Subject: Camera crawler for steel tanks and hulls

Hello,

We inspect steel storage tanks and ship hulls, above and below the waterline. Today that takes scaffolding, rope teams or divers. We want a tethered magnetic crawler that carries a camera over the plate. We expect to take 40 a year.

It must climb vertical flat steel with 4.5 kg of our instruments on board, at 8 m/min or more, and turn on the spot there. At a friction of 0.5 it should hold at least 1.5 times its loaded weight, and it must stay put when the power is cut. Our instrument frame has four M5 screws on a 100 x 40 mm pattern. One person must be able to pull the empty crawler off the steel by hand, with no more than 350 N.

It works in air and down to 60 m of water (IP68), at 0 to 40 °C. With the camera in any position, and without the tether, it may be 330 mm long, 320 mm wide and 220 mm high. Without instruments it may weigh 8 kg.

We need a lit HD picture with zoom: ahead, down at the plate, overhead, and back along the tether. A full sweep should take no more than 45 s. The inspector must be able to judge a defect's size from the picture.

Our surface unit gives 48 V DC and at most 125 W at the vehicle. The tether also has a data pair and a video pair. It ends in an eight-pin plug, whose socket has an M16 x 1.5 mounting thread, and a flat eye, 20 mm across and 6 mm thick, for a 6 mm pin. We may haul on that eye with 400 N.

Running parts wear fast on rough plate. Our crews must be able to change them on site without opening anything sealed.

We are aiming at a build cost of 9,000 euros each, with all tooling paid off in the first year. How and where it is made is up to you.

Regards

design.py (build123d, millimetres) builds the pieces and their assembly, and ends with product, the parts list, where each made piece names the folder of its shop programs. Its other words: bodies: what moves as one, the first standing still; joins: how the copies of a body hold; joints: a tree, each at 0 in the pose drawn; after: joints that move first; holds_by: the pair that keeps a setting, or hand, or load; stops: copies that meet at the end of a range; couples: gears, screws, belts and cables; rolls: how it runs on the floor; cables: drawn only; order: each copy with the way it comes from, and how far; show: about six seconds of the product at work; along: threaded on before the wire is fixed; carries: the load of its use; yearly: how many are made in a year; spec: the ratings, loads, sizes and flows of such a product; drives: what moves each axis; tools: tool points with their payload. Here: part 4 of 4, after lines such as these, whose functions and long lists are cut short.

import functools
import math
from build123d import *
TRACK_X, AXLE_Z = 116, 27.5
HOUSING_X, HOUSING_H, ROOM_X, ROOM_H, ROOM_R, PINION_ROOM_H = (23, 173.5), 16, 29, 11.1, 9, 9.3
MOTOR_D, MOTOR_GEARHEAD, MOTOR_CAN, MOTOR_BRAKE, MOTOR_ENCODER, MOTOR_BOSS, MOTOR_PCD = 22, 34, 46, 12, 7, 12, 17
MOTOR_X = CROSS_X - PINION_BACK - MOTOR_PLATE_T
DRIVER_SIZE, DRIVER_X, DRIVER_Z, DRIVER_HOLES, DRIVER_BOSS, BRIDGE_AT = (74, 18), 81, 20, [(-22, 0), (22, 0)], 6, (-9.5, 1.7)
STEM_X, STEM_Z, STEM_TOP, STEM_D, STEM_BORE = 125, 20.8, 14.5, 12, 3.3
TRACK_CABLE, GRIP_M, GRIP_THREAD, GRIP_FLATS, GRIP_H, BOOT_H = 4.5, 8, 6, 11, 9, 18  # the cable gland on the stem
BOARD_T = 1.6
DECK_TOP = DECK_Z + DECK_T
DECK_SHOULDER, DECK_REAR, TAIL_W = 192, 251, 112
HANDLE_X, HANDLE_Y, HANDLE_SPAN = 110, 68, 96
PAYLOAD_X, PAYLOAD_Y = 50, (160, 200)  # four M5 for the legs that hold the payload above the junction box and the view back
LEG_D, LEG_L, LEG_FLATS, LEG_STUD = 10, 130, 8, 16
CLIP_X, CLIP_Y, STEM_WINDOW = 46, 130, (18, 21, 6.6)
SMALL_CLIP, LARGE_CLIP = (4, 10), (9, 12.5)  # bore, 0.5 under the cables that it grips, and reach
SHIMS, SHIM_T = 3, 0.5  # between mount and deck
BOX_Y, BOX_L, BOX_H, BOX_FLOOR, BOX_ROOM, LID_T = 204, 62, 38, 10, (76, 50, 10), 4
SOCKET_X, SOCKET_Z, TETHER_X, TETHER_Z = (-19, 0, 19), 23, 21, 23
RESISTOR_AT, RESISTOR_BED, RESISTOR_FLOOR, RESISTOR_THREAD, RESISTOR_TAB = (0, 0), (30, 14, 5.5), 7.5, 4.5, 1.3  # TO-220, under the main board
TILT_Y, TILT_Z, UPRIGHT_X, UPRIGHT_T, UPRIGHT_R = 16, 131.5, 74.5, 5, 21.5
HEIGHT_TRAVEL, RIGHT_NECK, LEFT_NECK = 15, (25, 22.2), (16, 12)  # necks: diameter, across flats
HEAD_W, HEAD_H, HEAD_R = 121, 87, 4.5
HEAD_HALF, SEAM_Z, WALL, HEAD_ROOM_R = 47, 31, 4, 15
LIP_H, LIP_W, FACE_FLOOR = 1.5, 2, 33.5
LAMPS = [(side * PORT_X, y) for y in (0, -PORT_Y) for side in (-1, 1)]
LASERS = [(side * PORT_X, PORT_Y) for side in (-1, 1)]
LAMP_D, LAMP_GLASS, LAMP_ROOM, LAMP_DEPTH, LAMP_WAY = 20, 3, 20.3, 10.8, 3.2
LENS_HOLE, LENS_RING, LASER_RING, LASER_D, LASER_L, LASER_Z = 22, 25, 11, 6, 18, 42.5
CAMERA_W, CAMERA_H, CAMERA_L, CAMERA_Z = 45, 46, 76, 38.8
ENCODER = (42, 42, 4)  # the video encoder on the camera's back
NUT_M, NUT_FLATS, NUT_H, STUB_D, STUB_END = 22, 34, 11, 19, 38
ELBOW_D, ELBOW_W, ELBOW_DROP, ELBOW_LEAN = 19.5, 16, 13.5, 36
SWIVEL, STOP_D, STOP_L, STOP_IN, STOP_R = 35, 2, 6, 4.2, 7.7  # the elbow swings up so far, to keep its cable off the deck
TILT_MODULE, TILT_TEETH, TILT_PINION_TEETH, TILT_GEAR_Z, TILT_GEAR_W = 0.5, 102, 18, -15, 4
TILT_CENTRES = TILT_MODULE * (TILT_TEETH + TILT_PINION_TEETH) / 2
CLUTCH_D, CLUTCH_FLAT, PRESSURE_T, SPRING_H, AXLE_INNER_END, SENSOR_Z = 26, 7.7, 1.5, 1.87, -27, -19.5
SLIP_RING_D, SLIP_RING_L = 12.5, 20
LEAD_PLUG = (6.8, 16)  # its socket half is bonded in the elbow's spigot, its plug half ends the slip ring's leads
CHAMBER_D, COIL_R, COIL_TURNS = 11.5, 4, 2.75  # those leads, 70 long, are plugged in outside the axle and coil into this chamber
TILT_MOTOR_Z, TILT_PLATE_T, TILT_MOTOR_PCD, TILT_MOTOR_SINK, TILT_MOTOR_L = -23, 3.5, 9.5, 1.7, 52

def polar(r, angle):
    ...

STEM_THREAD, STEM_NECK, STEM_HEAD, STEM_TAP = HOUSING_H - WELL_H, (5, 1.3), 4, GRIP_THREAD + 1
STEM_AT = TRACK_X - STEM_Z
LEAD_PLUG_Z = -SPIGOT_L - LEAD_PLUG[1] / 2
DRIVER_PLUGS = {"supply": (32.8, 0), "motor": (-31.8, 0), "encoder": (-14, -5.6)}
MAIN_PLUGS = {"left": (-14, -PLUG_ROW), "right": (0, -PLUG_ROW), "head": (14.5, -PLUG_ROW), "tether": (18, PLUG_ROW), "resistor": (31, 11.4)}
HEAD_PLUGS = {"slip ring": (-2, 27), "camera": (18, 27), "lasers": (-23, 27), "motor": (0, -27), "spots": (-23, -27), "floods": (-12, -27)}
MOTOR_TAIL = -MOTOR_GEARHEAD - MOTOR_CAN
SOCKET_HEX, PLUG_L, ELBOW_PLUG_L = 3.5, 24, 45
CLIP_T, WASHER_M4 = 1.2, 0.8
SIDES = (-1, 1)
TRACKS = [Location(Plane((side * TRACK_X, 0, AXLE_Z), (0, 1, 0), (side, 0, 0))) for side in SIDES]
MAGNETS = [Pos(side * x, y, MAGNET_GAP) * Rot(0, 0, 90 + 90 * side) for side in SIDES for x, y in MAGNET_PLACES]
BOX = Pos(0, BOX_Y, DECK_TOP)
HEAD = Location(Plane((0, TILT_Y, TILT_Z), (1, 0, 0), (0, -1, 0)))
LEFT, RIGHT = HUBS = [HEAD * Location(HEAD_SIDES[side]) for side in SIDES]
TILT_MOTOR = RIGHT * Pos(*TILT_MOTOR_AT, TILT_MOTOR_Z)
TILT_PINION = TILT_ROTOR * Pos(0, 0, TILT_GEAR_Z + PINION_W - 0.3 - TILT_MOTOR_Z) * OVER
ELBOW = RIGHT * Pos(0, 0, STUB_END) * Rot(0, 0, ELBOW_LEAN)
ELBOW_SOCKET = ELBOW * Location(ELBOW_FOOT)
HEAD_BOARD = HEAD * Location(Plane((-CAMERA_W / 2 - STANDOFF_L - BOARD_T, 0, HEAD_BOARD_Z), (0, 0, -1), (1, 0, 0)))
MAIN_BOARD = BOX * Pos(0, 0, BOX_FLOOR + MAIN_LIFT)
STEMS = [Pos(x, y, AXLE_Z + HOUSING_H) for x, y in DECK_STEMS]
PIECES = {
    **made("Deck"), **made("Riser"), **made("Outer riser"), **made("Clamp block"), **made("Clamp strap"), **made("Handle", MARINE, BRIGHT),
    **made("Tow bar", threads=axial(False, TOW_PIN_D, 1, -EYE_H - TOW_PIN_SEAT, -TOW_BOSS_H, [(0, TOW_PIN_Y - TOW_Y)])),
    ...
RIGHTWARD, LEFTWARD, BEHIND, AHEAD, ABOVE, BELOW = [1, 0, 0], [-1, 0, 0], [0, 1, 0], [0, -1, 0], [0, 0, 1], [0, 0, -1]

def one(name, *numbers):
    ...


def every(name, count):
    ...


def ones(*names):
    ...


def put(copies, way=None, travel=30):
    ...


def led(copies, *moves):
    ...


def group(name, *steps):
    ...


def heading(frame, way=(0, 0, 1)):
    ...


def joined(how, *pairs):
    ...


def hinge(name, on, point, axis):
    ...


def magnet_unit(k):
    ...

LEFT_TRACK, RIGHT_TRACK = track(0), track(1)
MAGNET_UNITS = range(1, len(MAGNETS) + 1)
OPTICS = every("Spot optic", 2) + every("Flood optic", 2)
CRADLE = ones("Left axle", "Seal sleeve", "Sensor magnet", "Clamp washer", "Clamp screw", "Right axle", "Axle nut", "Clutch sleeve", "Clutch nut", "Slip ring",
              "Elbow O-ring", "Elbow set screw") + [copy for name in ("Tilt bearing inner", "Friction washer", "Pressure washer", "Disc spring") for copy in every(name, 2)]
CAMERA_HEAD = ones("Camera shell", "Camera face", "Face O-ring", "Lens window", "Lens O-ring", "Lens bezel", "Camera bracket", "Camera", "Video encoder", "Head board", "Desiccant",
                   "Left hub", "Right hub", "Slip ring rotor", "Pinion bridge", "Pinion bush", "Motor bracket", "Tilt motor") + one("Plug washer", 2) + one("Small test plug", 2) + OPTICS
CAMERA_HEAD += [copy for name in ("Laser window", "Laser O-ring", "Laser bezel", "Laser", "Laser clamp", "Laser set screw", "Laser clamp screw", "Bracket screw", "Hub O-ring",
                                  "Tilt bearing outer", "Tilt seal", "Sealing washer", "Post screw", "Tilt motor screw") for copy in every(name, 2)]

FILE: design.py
CAMERA_HEAD += [copy for name in ("Shell screw", "Lead bush", "Lamp", "Lamp O-ring", "Lamp window", "Camera screw", "Standoff", "Head board screw") for copy in every(name, 4)]
JOINS = joined("press", (one("Camera bracket"), every("Standoff", 4)), (one("Pinion bridge"), one("Pinion bush")),
               *[(one(f"{hand} hub"), one("Tilt bearing outer", k) + one("Tilt seal", k)) for k, hand in ((1, "Left"), (2, "Right"))],
               (one("Left axle"), one("Tilt bearing inner", 1)), (one("Right axle"), one("Tilt bearing inner", 2)))
JOINS += joined("glue", (one("Camera face"), every("Lead bush", 4) + every("Lamp", 4) + every("Lamp window", 4)),
                *[(one("Lamp", k), [optic]) for k, optic in enumerate(OPTICS, 1)], (one("Elbow"), ones("Elbow bush", "Spigot bush", "Stop pin")),
                (one("Left axle"), ones("Sensor magnet", "Seal sleeve")), (one("Right axle"), one("Slip ring")), (one("Camera shell"), one("Desiccant")),
                (one("Spigot bush"), one("Lead plug")), (one("Junction box"), one("Converter pad")),
                *[(one("Magnet housing", k), one("Magnet", 2 * k - 1, 2 * k) + one("Magnet potting", k)) for k in MAGNET_UNITS])
JOINS += joined("glue", *[(one("Inner plate", k), one("Cable stem", k)) for k in (1, 2)],
                (one("Camera shell"), ones("Left hub", "Right hub")), (one("Right axle"), one("Clutch nut")), (one("Tilt pinion"), one("Pinion set screw")),
                (one("Tilt motor"), every("Tilt motor screw", 2)))
JOINS += joined("magnet", *[(one("Yoke", k), one("Magnet", 2 * k - 1, 2 * k)) for k in MAGNET_UNITS])
JOINS += joined("glue", (one("Deck"), every("Leg stud", 4)), *[(one("Leg stud", k), one("Payload leg", k)) for k in range(1, 5)])  # thread locker
INTO_RIGHT = lambda copies, travel=25: led(copies, (-travel, 0, 0), (0, -80, 0))
ORDER = [
    *LEFT_TRACK["order"], *RIGHT_TRACK["order"], *[magnet_unit(k) for k in MAGNET_UNITS],
    group("camera", put(one("Camera bracket")), put(every("Standoff", 4), RIGHTWARD, 20), put(ones("Camera", "Video encoder"), RIGHTWARD, 10), put(every("Camera screw", 4), LEFTWARD, 25)),
    *[group(f"laser {k}", put(one("Laser clamp", k)), put(one("Laser", k), BEHIND, 25), put(one("Laser set screw", k), BELOW, 8)) for k in (1, 2)],
    group("face", put(one("Camera face")), put(one("Lens O-ring") + every("Laser O-ring", 2), AHEAD, 10), put(one("Lens window") + every("Laser window", 2), AHEAD, 10),
          put(one("Lens bezel") + every("Laser bezel", 2), AHEAD, 10), put(every("Lead bush", 4), AHEAD, 20), put(every("Lamp", 4), AHEAD, 15),
          put(OPTICS, AHEAD, 15), put(every("Lamp O-ring", 4), AHEAD, 6), put(every("Lamp window", 4), AHEAD, 10),
          put(["@laser 1"], BEHIND, 25), put(["@laser 2"], BEHIND, 25), put(every("Laser clamp screw", 2), BEHIND, 20),
          put(["@camera"], BEHIND, 20), put(every("Bracket screw", 2), BEHIND, 80), put(one("Head board"), LEFTWARD, 30), put(every("Head board screw", 4), LEFTWARD, 30),
          put(one("Face O-ring"), BEHIND, 80)),
    *[group(f"{hand.lower()} hub", put(one(f"{hand} hub")), put(one("Tilt bearing inner", k) + one("Tilt bearing outer", k), out, 15), put(one("Tilt seal", k), out, 10),
            put(one("Hub O-ring", k), inward, 12)) for k, hand, out, inward in ((1, "Left", LEFTWARD, RIGHTWARD), (2, "Right", RIGHTWARD, LEFTWARD))],
    group("left axle", put(one("Left axle")), put(one("Seal sleeve"), RIGHTWARD, 35), put(one("Sensor magnet"), RIGHTWARD, 8)),
    group("bridge", put(one("Pinion bridge")), put(one("Pinion bush"), LEFTWARD, 6)),
    group("tilt motor", put(one("Motor bracket")), put(ones("Tilt motor", "Tilt motor shaft"), LEFTWARD, 20), put(every("Tilt motor screw", 2), RIGHTWARD, 20),
          put(one("Tilt pinion"), RIGHTWARD, 15), put(one("Pinion set screw"), heading(TILT_PINION, RIGHTWARD), 8)),
    group("head", put(one("Camera shell")), put(["@right hub"], RIGHTWARD, 12), INTO_RIGHT(["@bridge"], 8), put(one("Right axle"), RIGHTWARD, 45),
          *[INTO_RIGHT(one(name, k), 29) for name, k in (("Clutch sleeve", 1), ("Pressure washer", 1), ("Friction washer", 1), ("Tilt gear", 1), ("Friction washer", 2),
                                                         ("Pressure washer", 2), ("Disc spring", 1), ("Disc spring", 2))],
          put(one("Clutch nut"), LEFTWARD, 105), INTO_RIGHT(ones("Slip ring", "Slip ring rotor")),
          INTO_RIGHT(["@tilt motor"], 26), put(every("Sealing washer", 2), RIGHTWARD, 15), put(every("Post screw", 2), RIGHTWARD, 20),
          put(["@left hub"], LEFTWARD, 10), put(["@left axle"], LEFTWARD, 40),
          led(one("Desiccant"), (0, 0, -3), (0, -80, 0)), put(["@face"], AHEAD, 85), put(every("Shell screw", 4), BEHIND, 90),
          put(one("Plug washer", 2), BEHIND, 5), put(one("Small test plug", 2), BEHIND, 12)),
    group("box", put(one("Junction box")), put(one("Brake resistor"), ABOVE, 40), put(one("Resistor screw"), ABOVE, 40), put(one("Converter pad"), ABOVE, 40),
          put(every("Board spacer", 4), ABOVE, 40), put(one("Main board"), ABOVE, 40), put(every("Main board screw", 4), ABOVE, 40),
          put(every("Socket", 3), AHEAD, 12), put(one("Tether socket"), BEHIND, 12), put(one("Lid O-ring"), ABOVE, 5), put(one("Box lid"), ABOVE, 10),
          put(every("Lid screw", 4) + one("Plug washer", 1), ABOVE, 15), put(one("Small test plug", 1), ABOVE, 15)),
    group("elbow", put(one("Elbow")), put(ones("Stop pin", "Spigot bush"), LEFTWARD, 20), put(one("Elbow bush"), heading(ELBOW_SOCKET), 15), put(one("Socket", 4), heading(ELBOW_SOCKET), 12),
          put(one("Lead plug"), LEFTWARD, 12)),
    put(one("Deck")), put(every("Clamp block", 4), ABOVE, 8), put(every("Clamp strap", 4), ABOVE, 8), put(every("Riser screw", 4), ABOVE, 25),
    put(every("Handle washer", 4), ABOVE, 5), put(every("Handle", 2), ABOVE, 10), put(every("Handle screw", 4), BELOW, 15),
    put(["@box"], ABOVE, 20), put(every("Box screw", 4), BELOW, 15), put(one("Tow bar"), BELOW, 10), put(every("Tow screw", 2), ABOVE, 15), put(one("Tow pin"), ABOVE, 45),
    put(every("Riser", 2), BELOW, 20), put(["@left track"], BELOW), put(["@right track"], BELOW), put(every("Mount screw", 4), ABOVE, 35),
    put(one("Outer riser", 1), LEFTWARD, 15), put(one("Outer riser", 2), RIGHTWARD, 15), put(every("Plate screw", 4), BELOW, 65),
    *[led(copies, (way, 0, 0), (0, 0, -60)) for units, way in ((MAGNET_UNITS[:3], 8), (MAGNET_UNITS[3:], -8))
      for copies in [one("Magnet shim", *[SHIMS * k - layer for k in units]) for layer in range(SHIMS)] + [one("Magnet mount", *units)]],
    *[put([f"@magnet {k}"], BELOW, 55) for k in MAGNET_UNITS], put(every("Magnet screw", 2 * len(MAGNETS)), ABOVE, 25),
    put(one("Right upright"), ABOVE, 20), put(one("Foot screw", 5, 6, 7, 8), ABOVE, 15), put(["@head"], ABOVE, 80),
    led(one("Left upright"), (0, 0, 0.1), (-0.3, 0, 0), (0, 0, 14), (-8, 0, 0), (0, 0, 100)), put(one("Foot screw", 1, 2, 3, 4), ABOVE, 15),
    put(one("Clamp washer"), LEFTWARD, 10), put(one("Clamp screw"), LEFTWARD, 15), put(one("Axle nut"), RIGHTWARD, 25),
    put(one("Elbow O-ring"), RIGHTWARD, 15), put(["@elbow"], RIGHTWARD, 25), put(one("Elbow set screw"), BEHIND, 10), put(one("Camera plug"), heading(ELBOW_SOCKET), 9), put(every("Cable plug", 3), AHEAD, 12),
    put(ones("Small clip", "Large clip"), ABOVE, 15), put(every("Clip washer", 2), ABOVE, 15), put(every("Clip screw", 2), ABOVE, 15),
    put(one("Safety eye"), ABOVE), put(every("Eye screw", 2), ABOVE, 15), put(every("Leg stud", 4), ABOVE, 20), put(every("Payload leg", 4), ABOVE, 25)]


def via(body, frame, *points):
    """Points of a cable, each x, y, z and its direction, in that frame."""
    return [[body, list((frame * Pos(p[:3])).position), heading(frame, p[3:])] for p in points]


def cable(d, *parts, finish="black rubber"):
    return {"d": d, "finish": finish, "through": [point for part in parts for point in part]}


def pair(d, across, *parts):
    """Two cores side by side, out and back; the black one lies that way across from the red."""
    aside = Vector(across) * d * 0.52
    return [cable(d, *[[[body, list(Vector(point) + aside * side), way] for body, point, way in part] for part in parts], finish=colour)
            for side, colour in ((-1, "red plastic"), (1, "black plastic"))]


def into(body, frame, plug, along):
    """The end of a pair, at the two pins that lie so far along the plug."""
    return via(body, frame, (plug[0] + along, plug[1], BOARD_T + 3, 0, 0, -1))


def box_lead(d, x, z, plug, along):
    """From the back of a socket in the box's wall, up and over into its plug on the main board."""
    (px, py), bend = MAIN_PLUGS[plug], 3.5 * d
    way, wall = math.copysign(1, -py), math.copysign(BOX_ROOM[1] / 2, py)
    rising, end = wall + way * bend, px + along
    arch = via("frame", BOX, (x, wall, z, 0, way, 0), (x, rising, z + bend, 0, 0, 1), ((x + end) / 2, (rising + py) / 2, z + bend + math.hypot(end - x, py - rising) / 2, end - x, py - rising, 0),
               (end, py, z + bend, 0, 0, -1))
    return pair(d, RIGHTWARD, arch, into("frame", MAIN_BOARD, (px, py), along))

def head_lead(plug, along, way, *points):
    return pair(1, (0, way, -way), via("head", HEAD, *points), into("head", HEAD_BOARD, HEAD_PLUGS[plug], along))


def coiled(share):
    """The slip ring's leads leave plug and ring straight, and wind up between them."""
    plug, ring, phase = STUB_END + LEAD_PLUG_Z, AXLE_INNER_END + SLIP_RING_L - 0.5, 2 * math.pi * share
    return Vector(*polar(COIL_R - 0.9 * (1 + math.cos(phase)), COIL_TURNS * (phase - math.sin(phase))), plug + share * (ring - plug))


PLUG_HEIGHT, LAMP_BACK = BOARD_T + 1.5 - DRIVER_Z, HEAD_HALF - LAMP_DEPTH
WORLD, PLUG_END, PLUG_Z = Location(), BOX_Y - BOX_L / 2 - SOCKET_HEX - PLUG_L, DECK_TOP + SOCKET_Z
JACKET_END, CLIP_AXIS = STEM_TOP - STEM_TAP, DECK_TOP + CLIP_T + SMALL_CLIP[0] / 2
GLANDED = [via("frame", stem, (0, 0, STEM_TOP + BOOT_H, 0, 0, -1), (0, 0, JACKET_END, 0, 0, -1)) for stem in STEMS]
COIL = [(*coiled(k / 16), *(coiled(k / 16 + 0.001) - coiled(k / 16 - 0.001)).normalized()) for k in range(17)]
# Rails: 48 V, 2.6 A from the tether (the stop button on the surface controller cuts it, and both brakes close), fused on the main board;
#   24 V, 4.8 A from the main board's converter to both tracks and the head, held under 27 V by its brake chopper and resistor;
#   12 V, 1 A on the head board; 5 V, 0.1 A from a step-down converter on each board.
# Track motor (1.7 A; 3.4 A peak): H-bridge of its driver board, whose controller measures the current and holds the track's draw from the rail under 1.8 A,
#   so that the hardest turn runs at a quarter of full speed; brake: the board's low-side switch; encoder: its controller's inputs;
#   by the motor leads, the cores in the stem and the track cable (24 V, 0 V, RS-485).
# Tilt motor (0.23 A at most): H-bridge of the head board; lamps: its two current drivers; lasers: its switch; angle sensor: on it;
#   camera: its 12 V, serial port (the board sends the zoom setting up on RS-485) and balanced video driver; by the camera cable (24 V, 0 V, RS-485, HD-TVI on a twisted pair), the elbow and the slip ring.
# The leads of slip ring and tilt motor lie in loops, and are plugged in before the face goes on.
CABLES = [
    cable(TRACK_CABLE, via("frame", WORLD, (SOCKET_X[0], PLUG_END, PLUG_Z, 0, -1, 0), (-26.5, CLIP_Y + 0.5, 75, -0.8, -0.2, -1), (-CLIP_X + 3, CLIP_Y, CLIP_AXIS, -1, 0, 0),
                           (-77.5, CLIP_Y + 15, 76, -0.35, 1, -0.05), (-104.5, STEM_X + 20.5, 93.5, -0.2, -1, 0.2), (-98.5, STEM_X + 2.5, 86.5, 0.75, -0.55, -1)), GLANDED[0]),
    cable(TRACK_CABLE, via("frame", WORLD, (SOCKET_X[1], PLUG_END, PLUG_Z, 0, -1, 0), (14, CLIP_Y, 72, 1, 0.25, -0.6), (CLIP_X, CLIP_Y, CLIP_AXIS, 1, 0, 0),
                           (74, CLIP_Y + 21, 77.5, 1, 0.95, 0.35), (101, STEM_X + 18.5, 97, 0.3, -1, 0), (100, STEM_X + 3.5, 90, -0.6, -0.8, -1)), GLANDED[1]),
    cable(5, via("elbow", ELBOW_SOCKET, (0, 0, SOCKET_HEX + ELBOW_PLUG_L, 0, 0, 1)), via("elbow", WORLD, (101, HANDLE_Y + 4.5, 76.5, -0.5, 1, 0.6)),
          via("frame", WORLD, (108.5, STEM_X - 3.5, 71.5, -0.1, 1, -0.4), (86, STEM_X + 11.5, 74, -1, -0.35, 0.65), (CLIP_X, CLIP_Y, CLIP_AXIS + 4.8, -1, 0, 0),
              (26.5, CLIP_Y + 1, 79, -1, 0.55, 0.85), (SOCKET_X[2], PLUG_END, PLUG_Z, 0, 1, 0))),
    cable(9, via("frame", WORLD, (TETHER_X, BOX_Y + BOX_L / 2 + 11, DECK_TOP + TETHER_Z, 0, 1, 0), (TETHER_X + 4, DECK_REAR + 40, 56, 0.1, 0.5, -1))),
    cable(22, via("frame", WORLD, (TETHER_X + 4, DECK_REAR + 40, 56, 0.1, 0.5, -1), (TETHER_X + 8, DECK_REAR + 60, 16, 0.1, 0.5, -1))),
    *[core for side in SIDES for core in pair(1.1, (0, -side, side), via("frame", WORLD, (side * STEM_AT, STEM_X, AXLE_Z + HOUSING_H + JACKET_END, 0, 0, -1), (side * STEM_AT, STEM_X, AXLE_Z + 7, 0, 0, -1),
                                                                     (side * (TRACK_X + PLUG_HEIGHT), DRIVER_X + DRIVER_PLUGS["supply"][0] + 2, AXLE_Z - 1.5 * side, 0, -1, 0)))],
    *[core for frame in TRACKS for y, x in ((1, MOTOR_X + MOTOR_TAIL + 1), (-1, MOTOR_X + MOTOR_TAIL - 5)) for core in pair(0.9, heading(frame, (0, -0.7, -0.7 * y)), via(
        "frame", frame, (x, 6 * y, -8, -1, 0.3 * y, -1), (41, 7.5 * y, -12.3, -1, 0, 0), (36, 5 * y, -15, 0, -y, -0.8), (DRIVER_X + DRIVER_PLUGS["motor"][0] - 2, 1.5 * y, PLUG_HEIGHT, 1, 0, 0)))],
    *[core for frame in TRACKS for core in pair(0.8, heading(frame, (1, 1, 0)), via(
        "frame", frame, (MOTOR_X + MOTOR_TAIL - MOTOR_BRAKE - 4, -2, -7.5, 0.4, 0, -1), (48, -2.5, -12.4, 1, 0, 0), (61, -5.6, -11.6, 1, 0, 0),
        (DRIVER_X + DRIVER_PLUGS["encoder"][0] - 1, DRIVER_PLUGS["encoder"][1], PLUG_HEIGHT + 1, 0, 0, -1)))],
    *[core for x, name, along in zip(SOCKET_X, MAIN_PLUGS, (-2.5, -2.5, -4)) for core in box_lead(1.3, x, SOCKET_Z, name, along)],
    *box_lead(1.5, TETHER_X, TETHER_Z, "tether", -5),
    *pair(0.9, BEHIND, via("frame", BOX, (RESISTOR_AT[0] + 12.5, RESISTOR_AT[1], RESISTOR_FLOOR + 2.5, 1, 0, 0), (24, -3, BOX_FLOOR + 1.2, 1, 0, 0.1), (37, -3, BOX_FLOOR + 4, 0, 0, 1),
                           (35, 3, BOX_FLOOR + 17, -0.6, 0.8, 0)), into("frame", MAIN_BOARD, MAIN_PLUGS["resistor"], 0)),
    *pair(1.2, heading(ELBOW, RIGHTWARD), via("elbow", ELBOW, (0, -ELBOW_DROP + 6, ELBOW_W / 2, 0, 1, 0), (0, 0, 0.5, 0, 0, -1), (0, 0, LEAD_PLUG_Z + LEAD_PLUG[1], 0, 0, -1))),
    *pair(1, (0.8, 0, 0.6), via("elbow", RIGHT, COIL[0]), via("cradle", RIGHT, *COIL[1:])),
    *head_lead("slip ring", -4, 1, (HEAD_W / 2 + AXLE_INNER_END - 4.5, 0, 0, -1, 0, 0), (25, 6, 0, 0, 1, 0), (25, 19, -2, 0, 1, -0.2), (25, 28, -16, 0, 0.2, -1), (12, 29, -34, -1, 0, 0),
               (0, 29, -18, 0, 0, 1), (-12, 28, -3, -1, 0, 0)),
    *head_lead("motor", 0, -1, (HEAD_W / 2 + TILT_MOTOR_Z - TILT_MOTOR_L, -TILT_CENTRES, 0, -1, 0, 0), (-19, -33, -7, 0, 0, -1), (-8, -33, -14, 1, 0, 0), (10, -33, -24, 0, 0, -1),
               (-8, -33, -34, -1, 0, 0), (-25, -29, -18, -0.3, 0.2, 1)),
    *head_lead("camera", 2.5, -1, (-10, ENCODER[1] / 2, CAMERA_Z - CAMERA_L - 2, 0, 1, 0), (-17, 28.5, -31, -0.7, 0, 0.7)),
    *head_lead("lasers", -1.25, 1, (*LASERS[0], LASER_Z - LASER_L, 0, 0, -1), (-43, 35, 18, 1, 0.4, -0.3), (-29, 35.5, 17, 1, -0.3, 0), (-25.5, 31, 16, 0, -1, 0)),
    *head_lead("lasers", 1.25, 1, (*LASERS[1], LASER_Z - LASER_L, 0, 0, -1), (39, 32, 17, -1, 0, 0), (-10, 30, 15, -1, 0, 0)),
    *head_lead("spots", -1.25, -1, (*LAMPS[0], LAMP_BACK, 0, 0, -1), (*LAMPS[0], FACE_FLOOR - 1, 0, 0, -1), (-47, -7, 26, 0, -1, 0), (-45, -22, 26, 0.3, -1, 0), (-34, -29, 26.5, 1, 0, 0), (-27, -28, 20, 0, 0, -1)),
    *head_lead("spots", 1.25, -1, (*LAMPS[1], LAMP_BACK, 0, 0, -1), (*LAMPS[1], FACE_FLOOR, 0, 0, -1), (42, -1, 30.4, -1, -0.3, 0), (33, -7, 29.5, -0.7, -0.7, -0.3), (27, -23, 20, -0.4, -0.8, -0.4), (14, -28, 16, -1, 0, -0.1)),
    *head_lead("floods", -1.25, -1, (*LAMPS[2], LAMP_BACK, 0, 0, -1), (*LAMPS[2], FACE_FLOOR - 1, 0, 0, -1), (-39, -35, 25, 1, -0.2, -0.4), (-25.5, -33, 13, 0.1, 0.3, -1)),
    *head_lead("floods", 1.25, -1, (*LAMPS[3], LAMP_BACK, 0, 0, -1), (*LAMPS[3], FACE_FLOOR - 1, 0, 0, -1), (38, -33, 23, -1, 0, -0.4), (5, -33, 12, -1, 0, -0.1), (-19, -30, 9, -1, 0.2, -0.3)),
]

product = {
    "name": "Magnetic inspection crawler",
    "yearly": 40,
    "pieces": PIECES,
    "bodies": {"frame": [], **LEFT_TRACK["bodies"], **RIGHT_TRACK["bodies"], "cradle": CRADLE, "overload clutch": one("Tilt gear"), "head": CAMERA_HEAD,
               "tilt motor": ones("Tilt motor shaft", "Tilt pinion", "Pinion set screw"), "elbow": ones("Elbow", "Elbow bush", "Spigot bush", "Lead plug", "Stop pin", "Camera plug") + one("Socket", 4)},
    "joins": LEFT_TRACK["joins"] + RIGHT_TRACK["joins"] + JOINS,
    "joints": LEFT_TRACK["joints"] + RIGHT_TRACK["joints"] + [
        {"name": "camera height", "type": "slide", "on": "frame", "moves": "cradle", "at": [0, TILT_Y, TILT_Z], "axis": ABOVE, "range": [-HEIGHT_TRAVEL, 0],
         "holds_by": ones("Axle nut", "Right upright"), "after": {"elbow": SWIVEL}},  # set by hand; axle nut and clamp screw are slackened first
        {**hinge("elbow", "cradle", (0, TILT_Y, TILT_Z), RIGHTWARD), "range": [0, SWIVEL], "holds_by": ones("Elbow set screw", "Elbow")},
        {**hinge("overload clutch", "cradle", (0, TILT_Y, TILT_Z), RIGHTWARD), "holds_by": ones("Friction washer", "Tilt gear")},
        {"name": "camera tilt", "type": "hinge", "on": "overload clutch", "moves": "head", "at": [0, TILT_Y, TILT_Z], "axis": RIGHTWARD},
        hinge("tilt motor", "head", TILT_MOTOR.position, RIGHTWARD)],
    "stops": [{"joint": "camera height", "at": end, "between": ones("Left axle", "Left upright")} for end in (-HEIGHT_TRAVEL, 0)]
    + [{"joint": "elbow", "at": end, "between": ones("Stop pin", "Right axle")} for end in (0, SWIVEL)],
    "couples": LEFT_TRACK["couples"] + RIGHT_TRACK["couples"] + [
        {"follows": "tilt motor", "drive": "camera tilt", "ratio": TILT_TEETH / TILT_PINION_TEETH, "between": ones("Tilt pinion", "Tilt gear")}],
    "drives": LEFT_TRACK["drives"] + RIGHT_TRACK["drives"] + [  # 0.35 N m x 102/18 x 0.92 = 1.8 N m, and the clutch slips at 1.7; 8.5 rpm x 18/102 = 9 degrees a second
        {"joint": "camera tilt", "by": ones("Tilt motor", "Tilt motor shaft"), "rated": 1.5, "peak": 1.7, "speed": 9, "brake": False}],
    "rolls": {"along": AHEAD, "wheels": [["left track", "Drive wheel-1"], ["right track", "Drive wheel-2"]]},
    "tools": [{"on": "Deck-1", "at": [0, sum(PAYLOAD_Y) / 2, DECK_TOP + LEG_L], "payload_kg": 4.5}],
    "carries": [{"on": ["Deck-1"], "newtons": 45}],
    "cables": CABLES,
    "order": ORDER,
    "show": [{"light": True, "seconds": 0.3}, {"move": {"roll": 250, "camera tilt": 35, "elbow": SWIVEL}, "seconds": 1.6}, {"move": {"camera height": -HEIGHT_TRAVEL}, "seconds": 0.6},
             {"move": {"camera tilt": -360}, "seconds": 2.2}, {"move": {"camera height": 0, "roll": 0}, "seconds": 1.4}, {"move": {"elbow": 0}, "seconds": 0.3}],
    "spec": {"size": [286, 282, None],
             "grams": 6200, "volts": 48, "watts": 125, "ip": 68,
             "loads": [{"on": "Handle-1", "newtons": 350, "way": ABOVE},  # peeling it off the steel
                       {"on": "Tow pin-1", "newtons": 400, "way": BEHIND},
                       {"on": "Safety eye-1", "newtons": 1000, "way": AHEAD},  # the catch of the safety line
                       *[{"on": f"Magnet housing-{k}", "newtons": 110, "way": BELOW} for k in MAGNET_UNITS]]},
}
